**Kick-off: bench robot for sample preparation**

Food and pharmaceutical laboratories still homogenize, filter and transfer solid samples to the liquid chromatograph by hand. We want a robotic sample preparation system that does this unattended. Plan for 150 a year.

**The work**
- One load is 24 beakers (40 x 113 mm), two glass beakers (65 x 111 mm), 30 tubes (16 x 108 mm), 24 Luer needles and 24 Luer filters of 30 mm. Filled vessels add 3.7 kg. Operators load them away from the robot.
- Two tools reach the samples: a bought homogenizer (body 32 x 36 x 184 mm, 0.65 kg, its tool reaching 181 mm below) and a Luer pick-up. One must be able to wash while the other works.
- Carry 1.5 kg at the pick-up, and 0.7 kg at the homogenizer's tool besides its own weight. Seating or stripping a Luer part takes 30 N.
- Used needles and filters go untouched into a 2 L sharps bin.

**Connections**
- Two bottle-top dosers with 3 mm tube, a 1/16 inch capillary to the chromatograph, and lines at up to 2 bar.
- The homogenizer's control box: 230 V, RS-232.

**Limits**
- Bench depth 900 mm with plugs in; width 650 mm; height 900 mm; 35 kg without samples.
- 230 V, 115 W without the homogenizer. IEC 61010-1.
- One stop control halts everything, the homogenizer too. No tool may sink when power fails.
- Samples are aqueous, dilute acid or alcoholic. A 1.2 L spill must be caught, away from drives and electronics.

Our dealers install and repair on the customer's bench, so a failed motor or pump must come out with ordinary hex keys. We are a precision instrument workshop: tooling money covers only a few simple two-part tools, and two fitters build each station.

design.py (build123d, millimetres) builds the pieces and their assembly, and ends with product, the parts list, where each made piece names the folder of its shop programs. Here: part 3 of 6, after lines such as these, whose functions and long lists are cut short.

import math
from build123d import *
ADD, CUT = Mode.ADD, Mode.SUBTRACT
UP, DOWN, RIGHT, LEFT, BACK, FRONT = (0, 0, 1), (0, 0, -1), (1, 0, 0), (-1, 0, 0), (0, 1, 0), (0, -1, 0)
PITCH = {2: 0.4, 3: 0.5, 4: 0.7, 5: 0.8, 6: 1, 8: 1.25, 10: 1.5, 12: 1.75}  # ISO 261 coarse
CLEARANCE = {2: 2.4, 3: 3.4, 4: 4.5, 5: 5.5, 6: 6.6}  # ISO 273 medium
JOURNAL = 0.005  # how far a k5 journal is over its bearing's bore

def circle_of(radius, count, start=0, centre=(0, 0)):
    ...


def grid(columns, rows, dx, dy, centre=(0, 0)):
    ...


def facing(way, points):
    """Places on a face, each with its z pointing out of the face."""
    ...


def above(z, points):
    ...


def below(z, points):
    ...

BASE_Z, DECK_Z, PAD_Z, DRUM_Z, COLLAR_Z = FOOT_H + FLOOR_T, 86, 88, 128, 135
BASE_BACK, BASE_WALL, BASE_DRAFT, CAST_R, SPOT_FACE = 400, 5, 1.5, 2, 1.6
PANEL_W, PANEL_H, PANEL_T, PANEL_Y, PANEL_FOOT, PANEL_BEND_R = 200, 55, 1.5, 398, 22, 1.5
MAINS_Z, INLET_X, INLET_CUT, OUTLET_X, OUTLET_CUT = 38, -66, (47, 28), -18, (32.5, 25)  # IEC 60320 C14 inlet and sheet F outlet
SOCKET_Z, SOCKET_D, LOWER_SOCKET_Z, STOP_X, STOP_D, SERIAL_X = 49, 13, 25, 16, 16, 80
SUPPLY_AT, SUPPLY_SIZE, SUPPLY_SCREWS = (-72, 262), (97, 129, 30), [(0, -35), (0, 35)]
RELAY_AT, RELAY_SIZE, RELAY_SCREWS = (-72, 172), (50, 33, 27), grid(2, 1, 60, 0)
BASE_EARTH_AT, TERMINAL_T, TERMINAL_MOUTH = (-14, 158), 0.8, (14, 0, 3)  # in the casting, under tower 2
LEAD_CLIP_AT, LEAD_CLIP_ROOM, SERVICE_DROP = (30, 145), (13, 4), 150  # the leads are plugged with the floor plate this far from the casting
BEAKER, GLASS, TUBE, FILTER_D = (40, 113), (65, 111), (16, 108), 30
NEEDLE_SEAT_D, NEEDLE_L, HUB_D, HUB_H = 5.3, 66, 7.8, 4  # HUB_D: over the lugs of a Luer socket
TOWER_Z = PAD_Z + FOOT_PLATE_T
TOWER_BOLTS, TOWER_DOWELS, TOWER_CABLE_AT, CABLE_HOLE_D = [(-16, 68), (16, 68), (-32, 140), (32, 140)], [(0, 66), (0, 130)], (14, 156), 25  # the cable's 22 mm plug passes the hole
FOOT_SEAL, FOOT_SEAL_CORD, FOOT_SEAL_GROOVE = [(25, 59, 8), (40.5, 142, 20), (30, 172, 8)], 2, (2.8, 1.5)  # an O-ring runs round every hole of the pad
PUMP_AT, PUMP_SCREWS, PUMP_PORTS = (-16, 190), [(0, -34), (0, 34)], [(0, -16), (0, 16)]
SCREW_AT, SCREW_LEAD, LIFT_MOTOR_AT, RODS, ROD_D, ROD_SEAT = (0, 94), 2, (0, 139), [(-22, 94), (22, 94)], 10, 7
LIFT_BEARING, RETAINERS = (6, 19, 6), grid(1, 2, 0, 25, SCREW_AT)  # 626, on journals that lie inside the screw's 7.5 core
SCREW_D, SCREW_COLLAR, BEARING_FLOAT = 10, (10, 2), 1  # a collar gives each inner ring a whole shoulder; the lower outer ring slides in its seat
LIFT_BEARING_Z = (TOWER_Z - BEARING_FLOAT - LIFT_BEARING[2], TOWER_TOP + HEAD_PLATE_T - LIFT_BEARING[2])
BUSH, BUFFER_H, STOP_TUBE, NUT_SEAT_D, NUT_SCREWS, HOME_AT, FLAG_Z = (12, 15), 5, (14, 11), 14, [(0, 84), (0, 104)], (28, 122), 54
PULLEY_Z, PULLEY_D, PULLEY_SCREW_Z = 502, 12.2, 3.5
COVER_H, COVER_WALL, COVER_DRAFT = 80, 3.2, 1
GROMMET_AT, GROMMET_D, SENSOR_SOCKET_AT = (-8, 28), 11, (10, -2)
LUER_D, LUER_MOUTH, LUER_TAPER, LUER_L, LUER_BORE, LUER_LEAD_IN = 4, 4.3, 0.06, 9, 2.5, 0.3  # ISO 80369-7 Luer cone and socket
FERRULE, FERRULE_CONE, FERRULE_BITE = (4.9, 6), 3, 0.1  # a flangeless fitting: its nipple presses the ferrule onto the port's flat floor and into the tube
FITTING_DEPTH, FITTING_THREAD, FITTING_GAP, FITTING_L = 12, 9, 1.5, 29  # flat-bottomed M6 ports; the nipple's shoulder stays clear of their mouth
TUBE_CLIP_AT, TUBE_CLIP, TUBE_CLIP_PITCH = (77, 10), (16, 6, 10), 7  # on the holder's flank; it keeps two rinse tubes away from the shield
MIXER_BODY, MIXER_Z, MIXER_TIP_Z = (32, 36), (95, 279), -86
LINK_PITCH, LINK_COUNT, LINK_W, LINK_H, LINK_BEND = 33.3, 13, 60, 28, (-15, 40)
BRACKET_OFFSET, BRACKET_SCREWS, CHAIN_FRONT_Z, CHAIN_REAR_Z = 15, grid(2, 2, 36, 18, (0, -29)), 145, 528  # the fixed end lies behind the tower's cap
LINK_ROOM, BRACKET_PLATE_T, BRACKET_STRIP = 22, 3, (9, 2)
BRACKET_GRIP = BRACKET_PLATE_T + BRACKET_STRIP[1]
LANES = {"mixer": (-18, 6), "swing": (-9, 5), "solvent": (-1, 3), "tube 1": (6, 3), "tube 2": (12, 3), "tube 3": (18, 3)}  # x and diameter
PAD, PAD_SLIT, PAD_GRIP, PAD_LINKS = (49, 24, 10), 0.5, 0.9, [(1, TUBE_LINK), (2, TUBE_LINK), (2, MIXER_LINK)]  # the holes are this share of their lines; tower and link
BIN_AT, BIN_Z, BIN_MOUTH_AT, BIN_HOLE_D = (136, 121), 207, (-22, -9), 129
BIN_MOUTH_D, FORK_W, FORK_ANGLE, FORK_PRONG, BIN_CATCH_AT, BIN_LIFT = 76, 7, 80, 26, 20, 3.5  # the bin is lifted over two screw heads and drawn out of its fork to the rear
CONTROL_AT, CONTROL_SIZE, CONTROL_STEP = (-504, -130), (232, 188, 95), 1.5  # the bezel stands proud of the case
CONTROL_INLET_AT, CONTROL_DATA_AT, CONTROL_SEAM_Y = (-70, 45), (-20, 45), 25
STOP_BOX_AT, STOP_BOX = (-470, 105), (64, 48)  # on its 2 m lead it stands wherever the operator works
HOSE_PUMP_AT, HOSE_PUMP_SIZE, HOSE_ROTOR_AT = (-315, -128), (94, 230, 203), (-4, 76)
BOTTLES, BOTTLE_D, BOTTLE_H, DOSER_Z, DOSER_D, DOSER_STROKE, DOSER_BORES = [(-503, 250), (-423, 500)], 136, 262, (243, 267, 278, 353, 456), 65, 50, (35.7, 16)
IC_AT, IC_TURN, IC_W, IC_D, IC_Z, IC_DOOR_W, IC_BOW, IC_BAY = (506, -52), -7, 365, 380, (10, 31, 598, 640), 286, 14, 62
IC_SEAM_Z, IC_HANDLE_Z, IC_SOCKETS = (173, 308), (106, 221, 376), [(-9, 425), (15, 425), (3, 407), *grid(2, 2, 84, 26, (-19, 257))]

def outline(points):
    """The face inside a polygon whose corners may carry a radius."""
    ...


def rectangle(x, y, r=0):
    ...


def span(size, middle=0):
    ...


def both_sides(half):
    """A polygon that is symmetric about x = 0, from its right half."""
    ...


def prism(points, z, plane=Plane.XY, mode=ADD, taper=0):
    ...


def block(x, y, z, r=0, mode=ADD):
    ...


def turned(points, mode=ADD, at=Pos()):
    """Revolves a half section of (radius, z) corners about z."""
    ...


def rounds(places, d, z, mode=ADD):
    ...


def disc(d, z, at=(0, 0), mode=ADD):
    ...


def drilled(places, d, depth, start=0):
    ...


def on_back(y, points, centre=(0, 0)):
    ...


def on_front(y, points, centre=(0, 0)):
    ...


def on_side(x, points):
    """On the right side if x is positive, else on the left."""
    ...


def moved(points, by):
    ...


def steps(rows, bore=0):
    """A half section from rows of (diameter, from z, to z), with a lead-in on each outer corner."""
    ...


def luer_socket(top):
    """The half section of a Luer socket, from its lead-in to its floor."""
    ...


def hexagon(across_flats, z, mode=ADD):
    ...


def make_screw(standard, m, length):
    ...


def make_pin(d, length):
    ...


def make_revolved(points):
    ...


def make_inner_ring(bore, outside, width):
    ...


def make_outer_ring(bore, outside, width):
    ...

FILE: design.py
def make_lead_screw():
    """Sold with its ends machined."""
    with BuildPart() as part:
        foot, head = LIFT_BEARING_Z[0] + LIFT_BEARING[2] + SCREW_COLLAR[1], LIFT_BEARING_Z[1] - SCREW_COLLAR[1]
        turned(steps([(LIFT_BEARING[0] + JOURNAL, LIFT_BEARING_Z[0], foot), (SCREW_D, foot, head), (LIFT_BEARING[0], head, PULLEY_Z - 0.3), (5, PULLEY_Z - 0.3, PULLEY_Z + 15)]))
        block((-3, -2), span(5), (PULLEY_Z, PULLEY_Z + 15), mode=CUT)
    return part.part


def make_lead_nut():
    with BuildPart() as part:
        turned([(5.05, -4), (13, -4), (13, 0), (NUT_SEAT_D / 2 - 0.05, 0), (NUT_SEAT_D / 2 - 0.05, 15), (5.05, 15)])
        drilled(above(0, moved(NUT_SCREWS, (0, -SCREW_AT[1]))), CLEARANCE[3], 4)
    return part.part


def make_pulley():
    with BuildPart() as part:
        turned([(2.5, 0), (8, 0), (8, 7), (PULLEY_D / 2, 7), (PULLEY_D / 2, 14.4), (8, 14.4), (8, 16), (2.5, 16)])
        drilled(on_side(-8, [(0, PULLEY_SCREW_Z)]), 3, 8)
    return part.part


def make_belt():
    with BuildPart() as part:
        for r, mode in ((PULLEY_D / 2 + 1.3, ADD), (PULLEY_D / 2, CUT)):
            block(span(2 * r), (SCREW_AT[1] - r, LIFT_MOTOR_AT[1] + r), (7.6, 13.6), r, mode)
    return part.part


def make_membrane_pump():
    """Its mounting face is y = 0."""
    with BuildPart() as part:
        block(span(30), (-30, 0), (-43, 43), 3)
        rounds(on_side(15, [(-15, 8)]), 27, (0, 6))
        rounds(on_back(0, PUMP_PORTS), 8, (0, 8))
        rounds(on_back(0, PUMP_PORTS), 5, (0, 18))
        drilled(on_back(18, PUMP_PORTS), 3, 24)
        drilled(on_back(0, PUMP_SCREWS), 4, 8)
    return part.part


def make_power_supply():
    with BuildPart() as part:
        block(span(SUPPLY_SIZE[0]), span(SUPPLY_SIZE[1]), (0, SUPPLY_SIZE[2]))
        block(span(70), (SUPPLY_SIZE[1] / 2 - 12, SUPPLY_SIZE[1]), (19, SUPPLY_SIZE[2]), mode=CUT)
        block(span(74), (SUPPLY_SIZE[1] / 2 - 14, SUPPLY_SIZE[1] / 2 + 6), (SUPPLY_SIZE[2], SUPPLY_SIZE[2] + 1))
        drilled(below(0, SUPPLY_SCREWS), 3, 5)
    return part.part


CORD_MOUTH, INLET_MOUTH_X = (24, 17, 15), 10


def make_mains_socket(cut, depth, mouth_x):
    """Snaps into its panel, whose face is y = 0."""
    with BuildPart() as part:
        block(span(cut[0] - 0.2), (-depth, 0), span(cut[1] - 0.2))
        block(span(cut[0] + 4), (0, 2), span(cut[1] + 4))
        block(span(cut[0] + 0.8), (-PANEL_T - 2, -PANEL_T - 0.05), span(10))
        block(span(CORD_MOUTH[0], mouth_x), (-CORD_MOUTH[2], 2), span(CORD_MOUTH[1]), mode=CUT)
    return part.part


def make_mains_inlet():
    """IEC 60320 C14 with fuse and rocker."""
    with BuildPart() as part:
        add(make_mains_socket(INLET_CUT, 28, INLET_MOUTH_X))
        block((-21, -9), (2, 5), span(18))
    return part.part


def make_cord_plug():
    w, h, depth = CORD_MOUTH
    with BuildPart() as part:
        block(span(w), span(h), (1 - depth, 2))
        prism(rectangle(span(w + 4), span(h + 4), 3), (2, 28), taper=4)
        disc(11, (28, 42))
    return part.part


def make_data_socket():
    """DE-9 (DIN 41652)."""
    with BuildPart() as part:
        block(span(31), span(12.5), (0, 1), 1)
        block(span(17), span(8), (1, 7), 2.5)
    return part.part


def make_data_plug():
    with BuildPart() as part:
        prism(both_sides([(16, 1), (16, 16, 4), (7, 40, 3)]), span(15), Plane.XZ)
        block(span(17), span(7.95), (1, 7.5), 2.5, CUT)
    return part.part


def make_relay():
    with BuildPart() as part:
        w, d, h = RELAY_SIZE
        block(span(w), span(d), (0, h), 1.5)
        block(span(w + 18), span(16), (0, PANEL_T), 3)
        drilled(above(PANEL_T, RELAY_SCREWS), CLEARANCE[3], PANEL_T)
    return part.part


def make_stop_box():
    with BuildPart() as part:
        w, h = STOP_BOX
        block(span(w), span(w), (0, h), 6)
        fillet(part.faces().sort_by(Axis.Z)[-1].edges(), 3)
        block(span(w - 6), span(w - 6), (3, h - PANEL_T), 3, CUT)
        drilled(above(h, [(0, 0)]), STOP_D, PANEL_T)
        rounds(on_back(w / 2, [(0, 12)]), 12, (0, 10))
    return part.part


def make_grommet():
    """Slit along one side, and pressed shut on its cable by the cover's hole; z = 0 is the cover's top."""
    r, bore = GROMMET_D / 2, PAD_GRIP * LANES["swing"][1] / 2
    ribs = [p for z in (4, 8, 12) for p in ((r + 1, z), (r + 0.2, z), (r + 0.2, z + 1), (r + 1, z + 1))]
    return make_revolved([(bore, -7), (r - 0.5, -7), (r + 1, -COVER_WALL - 0.1), (r + 0.2, -COVER_WALL - 0.1), (r + 0.2, 0), (r + 1, 0), *ribs, (r + 1, 16), (4.2, 17), (3.6, 36), (bore, 36)])


def make_cable_bush():
    """Slit along one side; it is squeezed round the 6 mm cable and in the foot plate."""
    r, bore, top = CABLE_HOLE_D / 2, PAD_GRIP * 6 / 2, TOWER_Z - DECK_Z + BASE_WALL
    return make_revolved([(bore, -2), (r + 2, -2), (r + 2, 0), (r + 0.7, 0), (r + 0.7, top), (5, top + 8), (bore, top + 8)])


def make_foot_seal():
    """At its free section, in the shape of its groove."""
    with BuildPart() as part:
        path = Pos(0, 0, FOOT_SEAL_GROOVE[1] / 2) * outline(both_sides(FOOT_SEAL)).outer_wire()
        with BuildSketch(Plane(origin=path @ 0, z_dir=path % 0)):
            Circle(FOOT_SEAL_CORD / 2)
        sweep(path=path)
    return part.part


def make_ring_terminal():
    """Its barrel lies along +x, cranked up from the ring."""
    x, _, z = TERMINAL_MOUTH
    with BuildPart() as part:
        disc(8, (0, TERMINAL_T))
        prism([(0, 0), (5.5, 0), (6.5, z - 0.5), (5.6, z - 0.5), (4.9, TERMINAL_T), (0, TERMINAL_T)], span(3), Plane.XZ)
        rounds(on_side(x, [(0, z)]), 4, (5.5 - x, 0))
        drilled(on_side(x, [(0, z)]), 2, 6)
        disc(4.3, (0, TERMINAL_T), mode=CUT)
    return part.part


def make_lead_clip():
    """It sticks on z = 0, and the leads pass along y."""
    w, h = LEAD_CLIP_ROOM
    with BuildPart() as part:
        block(span(w + 9), span(16), (0, 1.5), 2)
        block(span(w + 3), span(10), (0, h + 3))
        block(span(w), span(10), (1.5, h + 1.5), mode=CUT)
        block((w / 2, w), span(10), (1.5, 2.5), mode=CUT)
    return part.part


def make_tube_clip():
    """It sticks on y = 0, and the tubes snap in along z."""
    w, t, h = TUBE_CLIP
    with BuildPart() as part:
        block(span(w), (0, t), span(h), 0.8)
        for x in span(TUBE_CLIP_PITCH):
            disc(2.9, span(h), (x, t - 2), CUT)
            block(span(2.2, x), (t - 2, t), span(h), mode=CUT)
    return part.part


def make_panel_part(d, wall, depth, front):
    """Snaps into a round hole, its flange on z = 0."""
    r = d / 2
    return make_revolved([(0, -depth), (r - 0.6, -depth), (r - 0.1, -wall - 4), (r + 0.4, -wall - 0.05), (r - 0.1, -wall - 0.05), (r - 0.1, 0), (r + 1.5, 0), (r + 1.5, 1), *front])


SOCKET_MOUTH = [(4.8, 1), (4.8, -8), (0, -8)]  # 9.5 mm mini-DIN shell


def make_chain_link():
    """From its eyes at y = 0 to its pins at one pitch."""
    with BuildPart() as part:
        outer, inner, r = LINK_W / 2, LINK_W / 2 - 6, LINK_H / 2
        prism([(LINK_PITCH - 6, -r), (LINK_PITCH - 6, r), (-r, r, r), (-r, -r, r)], (inner + 3.2, outer), Plane.YZ)
        prism([(6, r), (6, -r), (LINK_PITCH + r, -r, r), (LINK_PITCH + r, r, r)], (inner, inner + 2.8), Plane.YZ)
        block((inner, outer), (6, LINK_PITCH - 6), span(LINK_H))
        rounds(on_side(inner + 3.2, [(0, 0)]), LINK_H + 0.6, (-3.2, 0), CUT)
        rounds(on_side(outer, [(LINK_PITCH, 0)]), LINK_H + 0.6, (-3.2, 0), CUT)
        rounds(on_side(inner, [(LINK_PITCH, 0)]), 8, (0, 5.8))
        drilled(on_side(outer, [(0, 0)]), 8.2, 3)
        for z in span((LINK_H + LINK_ROOM) / 2):
            block((0, inner + 1), span(11, LINK_PITCH / 2), span(3, z))
        with BuildSketch(Plane.XY.offset(-r)):  # the seam round the end of the outer crossbar, which snaps open
            for grow, mode in ((0.4, ADD), (0, CUT)):
                add(outline(rectangle((inner - 0.4 + grow, inner + 1.5 + grow), span(11 + 2 * grow, LINK_PITCH / 2))), mode=mode)
                add(outline(rectangle((inner, outer - 1.5 + grow), span(5 + 2 * grow, LINK_PITCH / 2))), mode=mode)
        extrude(amount=0.6, mode=CUT)
        block((outer - 1.5, outer), span(5, LINK_PITCH / 2), span(3, 4.5 - r), mode=CUT)
        mirror(about=Plane.YZ)
    return part.part


def make_chain_bracket(with_pins):
    """The end of a chain: its pin is the x axis, and its plate lies against y = BRACKET_OFFSET."""
    with BuildPart() as part:
        r, inner = LINK_H / 2, LINK_W / 2 - 6
        x = (inner, inner + 2.8) if with_pins else (inner + 3.2, LINK_W / 2)
        prism([(r, r, r), (-r, r, r), (-r, -12), (BRACKET_OFFSET - 6, -45), (BRACKET_OFFSET, -45), (BRACKET_OFFSET, -16), (r, -16)], x, Plane.YZ)
        block((0, x[1]), (BRACKET_OFFSET - BRACKET_PLATE_T, BRACKET_OFFSET), (-45, -16))
        prism(rectangle(span(BRACKET_STRIP[0], BRACKET_SCREWS[1][0]), (-43, -16), 2), (BRACKET_PLATE_T - BRACKET_OFFSET, BRACKET_GRIP - BRACKET_OFFSET), Plane.XZ)
        if with_pins:
            rounds(on_side(inner, [(0, 0)]), 8, (0, 5.8))
        else:
            drilled(on_side(x[1], [(0, 0)]), 8.2, 3)
        mirror(about=Plane.YZ)
        drilled(on_back(BRACKET_OFFSET, BRACKET_SCREWS), CLEARANCE[3], BRACKET_GRIP)
    return part.part


def make_holding_coil():
    """The holding tube, wound on a spool that clips round a link's outer crossbar."""
    with BuildPart() as part:
        middle, z = LINK_PITCH / 2, -LINK_H / 2
        turned([(0, -32), (16, -32, 1), (16, -28), (14, -28), (14, 28), (16, 28), (16, 32, 1), (5, 32), (5, 35), (0, 35)], at=Pos(0, middle, z - 18) * Rot(0, 90, 0))
        block(span(16), span(14, middle), (z - 6, z + 4.2))
        block(span(16), span(11, middle), (z, z + 3), mode=CUT)
        block(span(16), span(10.2, middle), (z, z + 5), mode=CUT)
    return part.part


NIPPLE_THREAD = (FERRULE[1] - FERRULE_CONE / 2, FITTING_DEPTH + FITTING_GAP)


def ferrule_cone(tube):
    """The radii at its foot and at its tip."""
    return FERRULE[0] / 2, tube / 2 + 0.25


def make_ferrule(tube):
    """As set on its tube; z = 0 is the port's floor."""
    (foot, tip), top = ferrule_cone(tube), FERRULE[1]
    return make_revolved([(tube / 2, 0), (foot, 0), (foot, top - FERRULE_CONE), (tip, top), ((tube - FERRULE_BITE) / 2, top), (tube / 2, top - FERRULE_CONE)])


def make_nipple(tube):
    """Its hollow cone bears on the ferrule's; z = 0 is the port's floor."""
    (foot, tip), (nose, head), bore = ferrule_cone(tube), NIPPLE_THREAD, (tube + 0.05) / 2
    return make_revolved([((foot + tip) / 2, nose), (2.6, nose), (3, nose + 0.4), (3, head), (4, head), (4.5, head + 1), (4.5, head + 9.5), (3, head + 11), (2.6, FITTING_L), (bore, FITTING_L),
                          (bore, FERRULE[1] + 0.5), (tip, FERRULE[1])])


def make_hose_nipple():
    """Its barbs take a tube of 4 mm bore."""
    return make_revolved([(1.4, -7), (3, -7), (3, 0), (4, 0), (4.5, 1), (4.5, 5), (2, 5), (2, 8), (2.5, 8), (2, 12), (2.5, 12), (1.9, 16), (1.4, 16)])


def make_nozzle():
    return make_revolved([(0.5, -18.5), (2.3, -18.5), (3.3, -15.8), (3.02, -15.8), (3.02, 1), (5, 1), (5, 14), (3.5, 15), (3.5, 19), (4.5, 19), (4.5, 27), (1.6, 27), (1.6, 0), (0.5, -1)])


def make_thumb_screw():
    with BuildPart() as part:
        turned([(0, -12), (1.5, -12), (2, -11.5), (2, 0), (5, 0), (5, 2), (9, 2, 1), (9, 12, 1.5), (0, 12)])
        drilled(above(12, circle_of(9.6, 10)), 3, 10)
    return part.part


def make_shield_stud():
    with BuildPart() as part:
        turned([(0, -12), (1.5, -12), (2, -11.5), (2, 0), (9, 0), (9, 3.5, 1), (4.5, 3.5), (4.5, 8, 1), (0, 8)])
        hexagon(3, (5, 8), CUT)
    return part.part


# ---------------------------------------------------------------- labware


def make_vessel(d, height, wall, foot, flare=0):
    r = d / 2
    lip = [(r, height - 6), (r + flare, height), (r + flare - wall, height), (r - wall, height - 6)] if flare else [(r, height), (r - wall, height)]
    return make_revolved([(0, 0), (r, 0, foot), *lip, (r - wall, wall, foot - wall), (0, wall)])


def make_needle():
    return make_revolved([(0.5, -7), (1.6, -7), (2.6, -5.5), (2.6, 0), (3.5, 0), (3.5, HUB_H - 1), (HUB_D / 2, HUB_H - 1), (HUB_D / 2, HUB_H), *luer_socket(HUB_H), (0.5, -5.5)])


def make_cannula():
    return make_revolved([(0.5, -NEEDLE_L), (0.9, -NEEDLE_L), (0.9, -7), (0.5, -7)])


def make_filter():
    r = FILTER_D / 2
    return make_revolved([(1, -LUER_L), (LUER_D / 2, -LUER_L), ((LUER_D + LUER_L * LUER_TAPER) / 2, 0), (r, 0, 1), (r, 4, 1), (3.5, 6), (3.5, 13), (HUB_D / 2, 13), (HUB_D / 2, 14), *luer_socket(14), (1, 4)])


def make_sharps_bin():
    """z = 0 is the shoulder that it hangs on."""
    with BuildPart() as part:
        r = BIN_HOLE_D / 2
        turned([(0, -170), (r - 9, -170, 5), (r - 0.4, 0), (r + 3, 0), (r + 3, 5), (r + 6.5, 5), (r + 6.5, 13, 2), (r + 3, 15), (r + 2, 24, 3), (0, 24)])
        turned([(0, -168), (r - 10.5, -168, 4), (r - 2, 0), (r - 1, 22), (0, 22)], CUT)
        for a in range(15, 360, 90):  # the lid's latches
            extrude(Rot(0, 0, a) * Pos(0, 0, 5) * outline(rectangle((r + 4, r + 8.5), span(12), 1)), amount=6, dir=UP)
        disc(BIN_MOUTH_D, (23, 38), BIN_MOUTH_AT)
        disc(BIN_MOUTH_D - 4, (20, 38), BIN_MOUTH_AT, CUT)
    return part.part


def make_bin_cap():
    """Lies open on its strap; z = 0 is the bin's lid."""
    with BuildPart() as part:
        turned([(33, 0), (35, 0), (35, 12, 3), (0, 14), (0, 12), (33, 10)], at=Pos(78, 0, 7) * Rot(10, 11, 0))
        prism([(20, 0), (38, 0), (46, 15), (44, 15), (37, 1.5), (20, 1.5)], span(10), Plane.XZ)
    return part.part


# ---------------------------------------------------------------- homogenizer and bench units


def make_homogenizer():
    with BuildPart() as part:
        block(span(MIXER_BODY[0]), span(MIXER_BODY[1]), MIXER_Z, 4)
        fillet(part.faces().sort_by(Axis.Z)[-1].edges(), 3)
        disc(10, (MIXER_Z[1], MIXER_Z[1] + 5), (-4, 0))
        disc(6.1, (MIXER_Z[0], MIXER_Z[0] + 120), mode=CUT)
        disc(24.4, (MIXER_Z[0] + 29.9, MIXER_Z[0] + 110.1), mode=CUT)
    return part.part


def make_homogenizer_tube():
    with BuildPart() as part:
        tip, top = MIXER_TIP_Z, MIXER_Z[0]
        turned([(4, tip), (5, tip), (5, top - 34), (8, top - 30), (8, top - 20), (11, top - 18), (11, top), (3.05, top), (3.05, top - 20), (4, top - 20),
                (4, tip + 24), (3.05, tip + 24), (3.05, tip + 14), (4, tip + 14)])
        for a in (0, 60, 120):
            prism(rectangle(span(1.4), (tip, tip + 7)), span(12), Plane.XZ.rotated((0, 0, a)), CUT)
        drilled(on_front(-5, [(0, tip + 32), (0, tip + 135)]), 3, 10)
    return part.part


def make_homogenizer_rotor():
    with BuildPart() as part:
        disc(6, (MIXER_TIP_Z + 8, MIXER_Z[0] + 118))
        disc(24, (MIXER_Z[0] + 30, MIXER_Z[0] + 110))
        disc(7.6, (MIXER_TIP_Z + 0.5, MIXER_TIP_Z + 10))
        block(span(2.5), span(8), (MIXER_TIP_Z, MIXER_TIP_Z + 7), mode=CUT)
    return part.part


DISPLAY_Z = (MIXER_Z[1] - 26, MIXER_Z[1] - 15)


def make_keypad():
    with BuildPart() as part:
        x, top = MIXER_BODY[0] / 2, MIXER_Z[1] - 5
        prism([(-14, top - 102, 13.5), (14, top - 102, 13.5), (14, top, 1), (-14, top, 1)], (x, x + 0.6), Plane.YZ)
        prism(rectangle(span(20), DISPLAY_Z), (x, x + 1), Plane.YZ, CUT)
        for k in range(4):
            prism(rectangle(span(23), span(6, top - 36 - 14 * k), 2.9), (x, x + 1.4), Plane.YZ)
    return part.part


def make_slab(x, y, z, r=0):
    with BuildPart() as part:
        block(x, y, z, r)
    return part.part


def instrument_case(size, feet, edge):
    """A hollow case on four feet; its front is y = 0."""
    w, d, h = size
    with BuildPart() as part:
        block(span(w), (0, d), (feet, h))
        fillet(part.edges(), edge)
        block(span(w - 12), (8, d - 6), (feet + 6, h - 6), mode=CUT)
        rounds(above(0, grid(2, 2, w - 36, d - 40, (0, d / 2))), 18, (0, feet))
    return part.part


def make_control_case():
    with BuildPart() as part:
        add(instrument_case(CONTROL_SIZE, 5, 5))
        block(span(216), (0, 3), (19, 86), mode=CUT)
        w, _, h = CONTROL_SIZE
        seam = outline(rectangle(span(w + 2), (4, h + 1))) - outline(rectangle(span(w - 1.6), (5.8, h - 0.8), 4.2))
        extrude(Plane.XZ.offset(-CONTROL_SEAM_Y) * seam, amount=0.8, dir=BACK, mode=CUT)
        step = outline(rectangle(span(w + 2), (5, h + 1))) - outline(rectangle(span(w - 2 * CONTROL_STEP), (0, h - CONTROL_STEP), 4.2))
        extrude(Plane.XZ.offset(-CONTROL_SEAM_Y) * step, amount=CONTROL_SIZE[1], dir=BACK, mode=CUT)
        block(span(INLET_CUT[0] + 1, CONTROL_INLET_AT[0]), (CONTROL_SIZE[1] - 28, CONTROL_SIZE[1]), span(INLET_CUT[1], CONTROL_INLET_AT[1]), mode=CUT)
    return part.part


def make_control_switch():
    with BuildPart() as part:
        block(span(22), (-1, 1.5), span(19))
        prism([(-1, -7), (-5, -7), (-2, 7), (-1, 7)], span(17), Plane.YZ)
    return part.part


def make_hose_pump_case():
    with BuildPart() as part:
        w, d, h = HOSE_PUMP_SIZE
        add(instrument_case(HOSE_PUMP_SIZE, 3, 2))
        block(span(w - 8), (0, 2), (5, h - 21), mode=CUT)
        block(span(w - 8), (0, 0.8), (h - 14, h - 3), mode=CUT)
        rounds(on_front(0, [HOSE_ROTOR_AT]), 8.1, (-9, 0), CUT)
    return part.part


def make_hose_pump_front():
    with BuildPart() as part:
        w, d, h = HOSE_PUMP_SIZE
        block(span(w - 8), (0, 2), (5, h - 21))
        block(span(w - 8), (-12, 0), (5, 14))
        drilled(on_front(0, [HOSE_ROTOR_AT]), 8.1, 2)
        rounds(on_front(0, [(-26, 162)]), 6, (0, 1.5))
        rounds(on_front(0, [(22, 97)]), 5, (0, 0.8))
        drilled(on_front(-0.8, [(22, 97)]), 2, 1.5)
    return part.part


def make_hose_rotor():
    """About z, which points out of the pump's front."""
    with BuildPart() as part:
        turned([(0, -14), (7, -14), (7, -8.1), (4, -8.1), (4, 0.1), (7, 0.1), (7, 2), (26, 2), (26, 5), (6, 5), (6, 23), (27, 23), (27, 28, 1), (6, 28), (5, 31), (0, 31)])
        rounds(above(0, circle_of(19, 4, 45)), 10, (5, 23))
        drilled(above(28, circle_of(19, 4, 45)), 5, 4)
        drilled(above(28, circle_of(20, 4)), 4, 1.5)
    return part.part


def make_hose_lever():
    """The pressure lever with its pivot and its clamping screw, about the rotor's axis."""
    with BuildPart() as part:
        prism([(-4, -53, 5), (0, -42, 3), (-35, -24, 25), (-35, 24, 25), (-2, 41), (-2, 56, 2), (-17, 56, 2), (-17, 44, 5), (-44, 20, 20), (-44, -22, 20)], (6, 22))
        rounds(above(0, [(-8, -46)]), 8, (0, 25))
        rounds(above(0, [(12, 48)]), 11, (0, 24))
        rounds(facing(RIGHT, [(0, 48, 14)]), 4, (-30, 12))
        rounds(facing(RIGHT, [(0, 48, 14)]), 9, (-40, -26))
    return part.part


def make_hose_holder():
    with BuildPart() as part:
        block((31, 45), (-42, 46), (0, 24), 2)
        drilled(facing(RIGHT, [(45, y, 14) for y in (-31, 35)]), 10.5, 14)
        rounds(facing(BACK, [(38, 0, 14)]), 4, (44, 52))
        rounds(facing(BACK, [(38, 0, 14)]), 4, (-49, -40))
    return part.part


def make_bottle():
    r = BOTTLE_D / 2  # GL 45 neck
    return make_revolved([(0, 0), (r, 0, 12), (r, 172, 45), (21, 228, 14), (21, 244), (22.5, 245), (22.5, BOTTLE_H), (17, BOTTLE_H), (18, 227, 17), (r - 3, 171, 42), (r - 3, 4, 9), (0, 4)])


def make_doser_nut():
    with BuildPart() as part:
        turned([(22.5, DOSER_Z[0] + 2), (24, DOSER_Z[0]), (33, DOSER_Z[0], 2), (33, DOSER_Z[1]), (2, DOSER_Z[1]), (2, BOTTLE_H), (22.5, BOTTLE_H)])
        drilled(above(DOSER_Z[1] - 5, circle_of(35, 12)), 6, 20)
    return part.part


def make_doser_ring():
    with BuildPart() as part:
        disc(DOSER_D + 4, DOSER_Z[1:3])
        for way in (LEFT, RIGHT, FRONT, BACK):
            rounds(facing(way, [(0, 0, sum(DOSER_Z[1:3]) / 2)]), 8, (DOSER_D / 2, DOSER_D / 2 + 5))
            drilled(facing(way, [(0, 0, sum(DOSER_Z[1:3]) / 2)]), 3.2, -DOSER_D / 2 + 6, DOSER_D / 2 + 5)
        disc(8.1, (DOSER_Z[2] - 6, DOSER_Z[2]), mode=CUT)
    return part.part


def make_doser_shell():
    with BuildPart() as part:
        disc(DOSER_D, DOSER_Z[2:4])
        disc(DOSER_D - 5, DOSER_Z[2:4], mode=CUT)
        rounds(above(0, circle_of(DOSER_D / 2 - 4, 6)), 5, DOSER_Z[2:4])
    return part.part


DOSER_LAMPS = on_front(-24.8, [(-12, DOSER_Z[4] - 29), (-12, DOSER_Z[4] - 35)])


def make_doser_drive():
    with BuildPart() as part:
        foot, top = DOSER_Z[3:]
        for z, w, d, r in ((foot + 13, 50, 52, 14), (top, 44, 48, 9)):
            with BuildSketch(Plane.XY.offset(z)):
                RectangleRounded(w, d, r)
        loft()
        fillet(part.faces().sort_by(Axis.Z)[-1].edges(), 5)
        turned([(0, foot), (DOSER_D / 2 + 0.5, foot), (DOSER_D / 2 + 0.5, foot + 14, 6), (22, foot + 24), (0, foot + 24)])
        disc(6.1, (foot, foot + 70), mode=CUT)
        disc(12, (foot + 10, foot + 70), mode=CUT)
        disc(41.1, (foot, foot + 3), mode=CUT)
        block(span(2), (-DOSER_D / 2 - 1.3, -DOSER_D / 2 + 1), (foot, foot + 11))
        drilled(DOSER_LAMPS, 3, 3, 2)
    return part.part


def make_doser_cylinder(bore):
    """The glass cylinder with the valve disc under it."""
    foot, top = DOSER_Z[2], DOSER_Z[3] + 2.9
    return make_revolved([(0, foot - 5), (4, foot - 5), (4, foot), (22, foot), (22, foot + 6), (bore / 2 + 2.5, foot + 6), (bore / 2 + 2.5, top - 6), (20.5, top - 5), (20.5, top), (bore / 2 + 0.03, top), (bore / 2 + 0.03, foot + 7), (0, foot + 7)])


def make_doser_piston(bore):
    low = DOSER_Z[2] + 7 + DOSER_STROKE
    return make_revolved([(0, low), (bore / 2, low), (bore / 2, low + 10), (3, low + 12), (3, DOSER_Z[3] + 70), (0, DOSER_Z[3] + 70)])


def bowed(half, behind, depth):
    """A plan whose front follows the chromatograph's door, that far behind it."""
    radius = (IC_W / 2) ** 2 / (2 * IC_BOW)
    with BuildSketch() as plan:
        with Locations((0, radius - IC_BOW)):
            Circle(radius - behind)
            if depth < IC_BOW:
                Circle(radius - behind - depth, mode=CUT)
        add(outline(rectangle(span(2 * half), (-2 * IC_BOW, max(depth, IC_BAY)))), mode=Mode.INTERSECT)
    return plan.sketch


def make_ic_cabinet():
    with BuildPart() as part:
        foot, plinth, top, rim = IC_Z
        for low, high, inset in ((foot, plinth - 3, 0), (plinth - 3, plinth, 3), (plinth, top - 1, 0), (top - 1, top + 2, 3), (top + 2, rim + 16, 0)):
            extrude(Pos(0, 0, low) * bowed(IC_W / 2 - inset, inset, IC_D - inset), amount=high - low, dir=UP)
        crown = (IC_W / 2) ** 2 / 32
        with BuildSketch(Plane.XZ.offset(2 * IC_BOW)):
            with Locations((0, rim + 16)):
                Rectangle(IC_W + 2, 60)
            with Locations((0, rim + 16 - crown)):
                Circle(crown, mode=CUT)
        extrude(amount=-IC_D - 4 * IC_BOW, mode=CUT)
        block(span(IC_DOOR_W), (-2 * IC_BOW, IC_D - 25), (rim - 21, rim + 20), mode=CUT)
        block(span(IC_DOOR_W), (-2 * IC_BOW, IC_BAY), (plinth + 1, top - 2), mode=CUT)
        block(span(IC_W - 6), (IC_BAY + 3, IC_D - 3), (plinth + 4, top - 4), mode=CUT)
        block((48, IC_DOOR_W / 2), (IC_BAY - 30, IC_BAY), (plinth + 1, 466))
        block((-IC_DOOR_W / 2, 48), (IC_BAY - 14, IC_BAY), (448, 488))
        block((20, 48), (IC_BAY - 24, IC_BAY), (446, 484))
        for x, z in grid(2, 3, IC_W, 232, (0, 318)):
            block(span(3, x), (4, 24), span(42, z))
        rounds(on_front(-IC_BOW, [(0, (foot + plinth - 3) / 2)]), 12, (-2, 0.8))
        rounds(on_front(IC_BAY - 30, [(55, 331), (55, 165)]), 4, (0, 1.5))
        drilled(on_front(IC_BAY - 30, [(68, 118)]), 10, 1)
        block(span(18, 34), (IC_BAY - 24, IC_BAY - 23), span(18, 462), mode=CUT)
        rounds(above(0, [(-165, 20), (165, 20), (0, 10), (-165, IC_D - 25), (165, IC_D - 25)]), 24, (0, foot))
    return part.part


IC_WINDOW_Z = (73, 557)


def make_ic_door(z):
    with BuildPart() as part:
        extrude(Pos(0, 0, z[0]) * bowed(IC_DOOR_W / 2, 0, 4), amount=z[1] - z[0], dir=UP)
    return part.part


def make_ic_module_panel():
    """Three drawers, each with its handle."""
    with BuildPart() as part:
        x, front = (-IC_DOOR_W / 2 + 14, 48), IC_BAY - 2
        block(x, (front, IC_BAY), (IC_Z[1] + 1, 446))
        for z in IC_SEAM_Z:
            block(x, (front, front + 1), span(1.5, z), mode=CUT)
        for z in IC_HANDLE_Z:
            block(span(6, 42), (front - 10, front), span(54, z))
        rounds(on_front(front, IC_SOCKETS), 10, (0, 2))
        drilled(on_front(front - 2, IC_SOCKETS), 5, 3)
    return part.part


def make_ic_pump_head():
    """The wet parts stand out of the module panel along z."""
    with BuildPart() as part:
        block(span(56), span(54), (0, 30), 3)
        block((-10, -7), span(54), (26, 30), mode=CUT)
        rounds(above(0, [(19, -12), (19, 12)]), 8, (30, 33))
        rounds(facing(BACK, [(4, 0, 16)]), 10, (-36, 36))
    return part.part


def make_ic_valve(d, ports):
    with BuildPart() as part:
        turned([(0, 0), (d / 2, 0), (d / 2, 24, 3), (0, 24)])
        for k in range(ports):
            rounds([Rot(0, 0, 360 * k / ports) * Pos(0, 0, 14) * Rot(-90, 0, 0)], 8, (0, d / 2 + 12))
    return part.part


def make_ic_damper():
    with BuildPart() as part:
        block(span(20), span(20), (0, 6))
        rounds(facing(BACK, [(0, 0, 29)]), 53, (-17, 17))
        rounds(facing(BACK, [(x, 0, 29) for x in (-14, 14)]), 8, (0, 30))
    return part.part


def make_ic_rotor():
    with BuildPart() as part:
        disc(42, (0, 18))
        drilled(above(18, circle_of(23, 9)), 7, 18)
        drilled(above(18, circle_of(11, 6)), 4, 4)
    return part.part


def make_ic_cassette():
    with BuildPart() as part:
        prism([(-44, -12), (-32, -12), (-28, 16, 12), (26, 24, 12), (33, -24), (40, -24), (42, 56), (36, 53), (-44, 53, 10)], (0, 24))
        block((-36, 30), (30, 36), (18, 24), 2.5, CUT)
        disc(46, (0, 20))
        drilled(above(20, circle_of(14, 6)), 8, 3)
    return part.part


def make_ic_filter():
    with BuildPart() as part:
        block(span(10), span(8), (0, 10))
        rounds(facing(RIGHT, [(0, 0, 12)]), 11, (-16, 16))
        rounds(facing(RIGHT, [(0, 0, 12)]), 7, (-32, 32))
    return part.part


def make_ic_coil():
    with BuildPart() as part:
        block(span(10), span(46), (0, 6))
        rounds(facing(BACK, [(0, 0, 15)]), 22, (-23, 23))
        rounds(facing(BACK, [(0, y, 15) for y in range(-21, 22, 6)]), 28, (-1.5, 1.5))
    return part.part


# ---------------------------------------------------------------- the pieces

ALU, ALU_SHEET, ALU_CAST, ALU_PROFILE, STAINLESS, PVC, ACETAL = "aluminium 6061-T6", "aluminium 5052-H32", "aluminium A356", "aluminium 6063-T6", "stainless steel 303", "PVC", "acetal (POM)"
GALVANISED, BRASS = "galvanised steel DX51D", "brass C360"
WETTED = "PPSU"
GREY_PAINT, TEAL_PAINT, TEAL_TINT, BLACK_ANODISED = "#c9cfd2 paint", "#00968c paint", "#009a92 clear", "#1b1c1e anodised"
RACK_GREY, WHITE, BLACK, TEAL, PEEK = "#dde1e4 plastic", "#f1f2f2 plastic", "#1d1e20 plastic", "#00968c plastic", "#cfc3ad plastic"
CHAIN, CHAIN_BLACK = "cable chain 48 x 22, pitch 33.3", "#2b2b30 plastic"
STEPPER, GEARED_STEPPER = "stepper motor NEMA 17, 1.8 deg, 1.2 A, 0.4 Nm", "round pancake stepper motor NEMA 14, 36 x 20, 0.6 A, 0.06 Nm, with 14:1 low-backlash planetary gearhead 32 x 30"
LEAD_SCREW, HOMOGENIZER = "lead screw Tr10x2 with polymer flange nut", "homogenizer motor 50 V 100 W, 30000 rpm, with rotor-stator tool"
CONTROL, HOSE_PUMP = "homogenizer control box with RS-232 port and power supply 230 V to 50 V 2 A", "peristaltic pump with gear motor 24 V 8 W"
STOP_UNIT = "latching stop switch in its box, normally closed, 24 V 5 A"
DOSER, CHROMATOGRAPH = "bottle-top doser with piston and valve motors 12 V 6 W", "ion chromatograph 230 V 65 W"


def made(shape, material, finish, **more):
    return shape, {"material": material, "finish": finish, **more}


def bought(shape, name, finish=None, grams=None, **more):
    return shape, {"bought": name, **({"finish": finish} if finish else {}), **({"grams": grams} if grams else {}), **more}

def thread(place, d, start, end, male=False, pitch=None):
    return {"male": male, "d": d, "pitch": pitch or PITCH[d], "from": list((place * Pos(0, 0, start)).position), "to": list((place * Pos(0, 0, end)).position)}


def screw(standard, m, length):
    return bought(make_screw(standard, m, length), f"{standard} M{m}x{length}", "stainless steel")


def pin(d, length):
    return bought(make_pin(d, length), f"ISO2338 {d}x{length}")


def bearing(name, number, size):
    return {f"{name} inner ring": bought(make_inner_ring(*size), f"BEARING {number}"), f"{name} outer ring": bought(make_outer_ring(*size), f"BEARING {number}")}
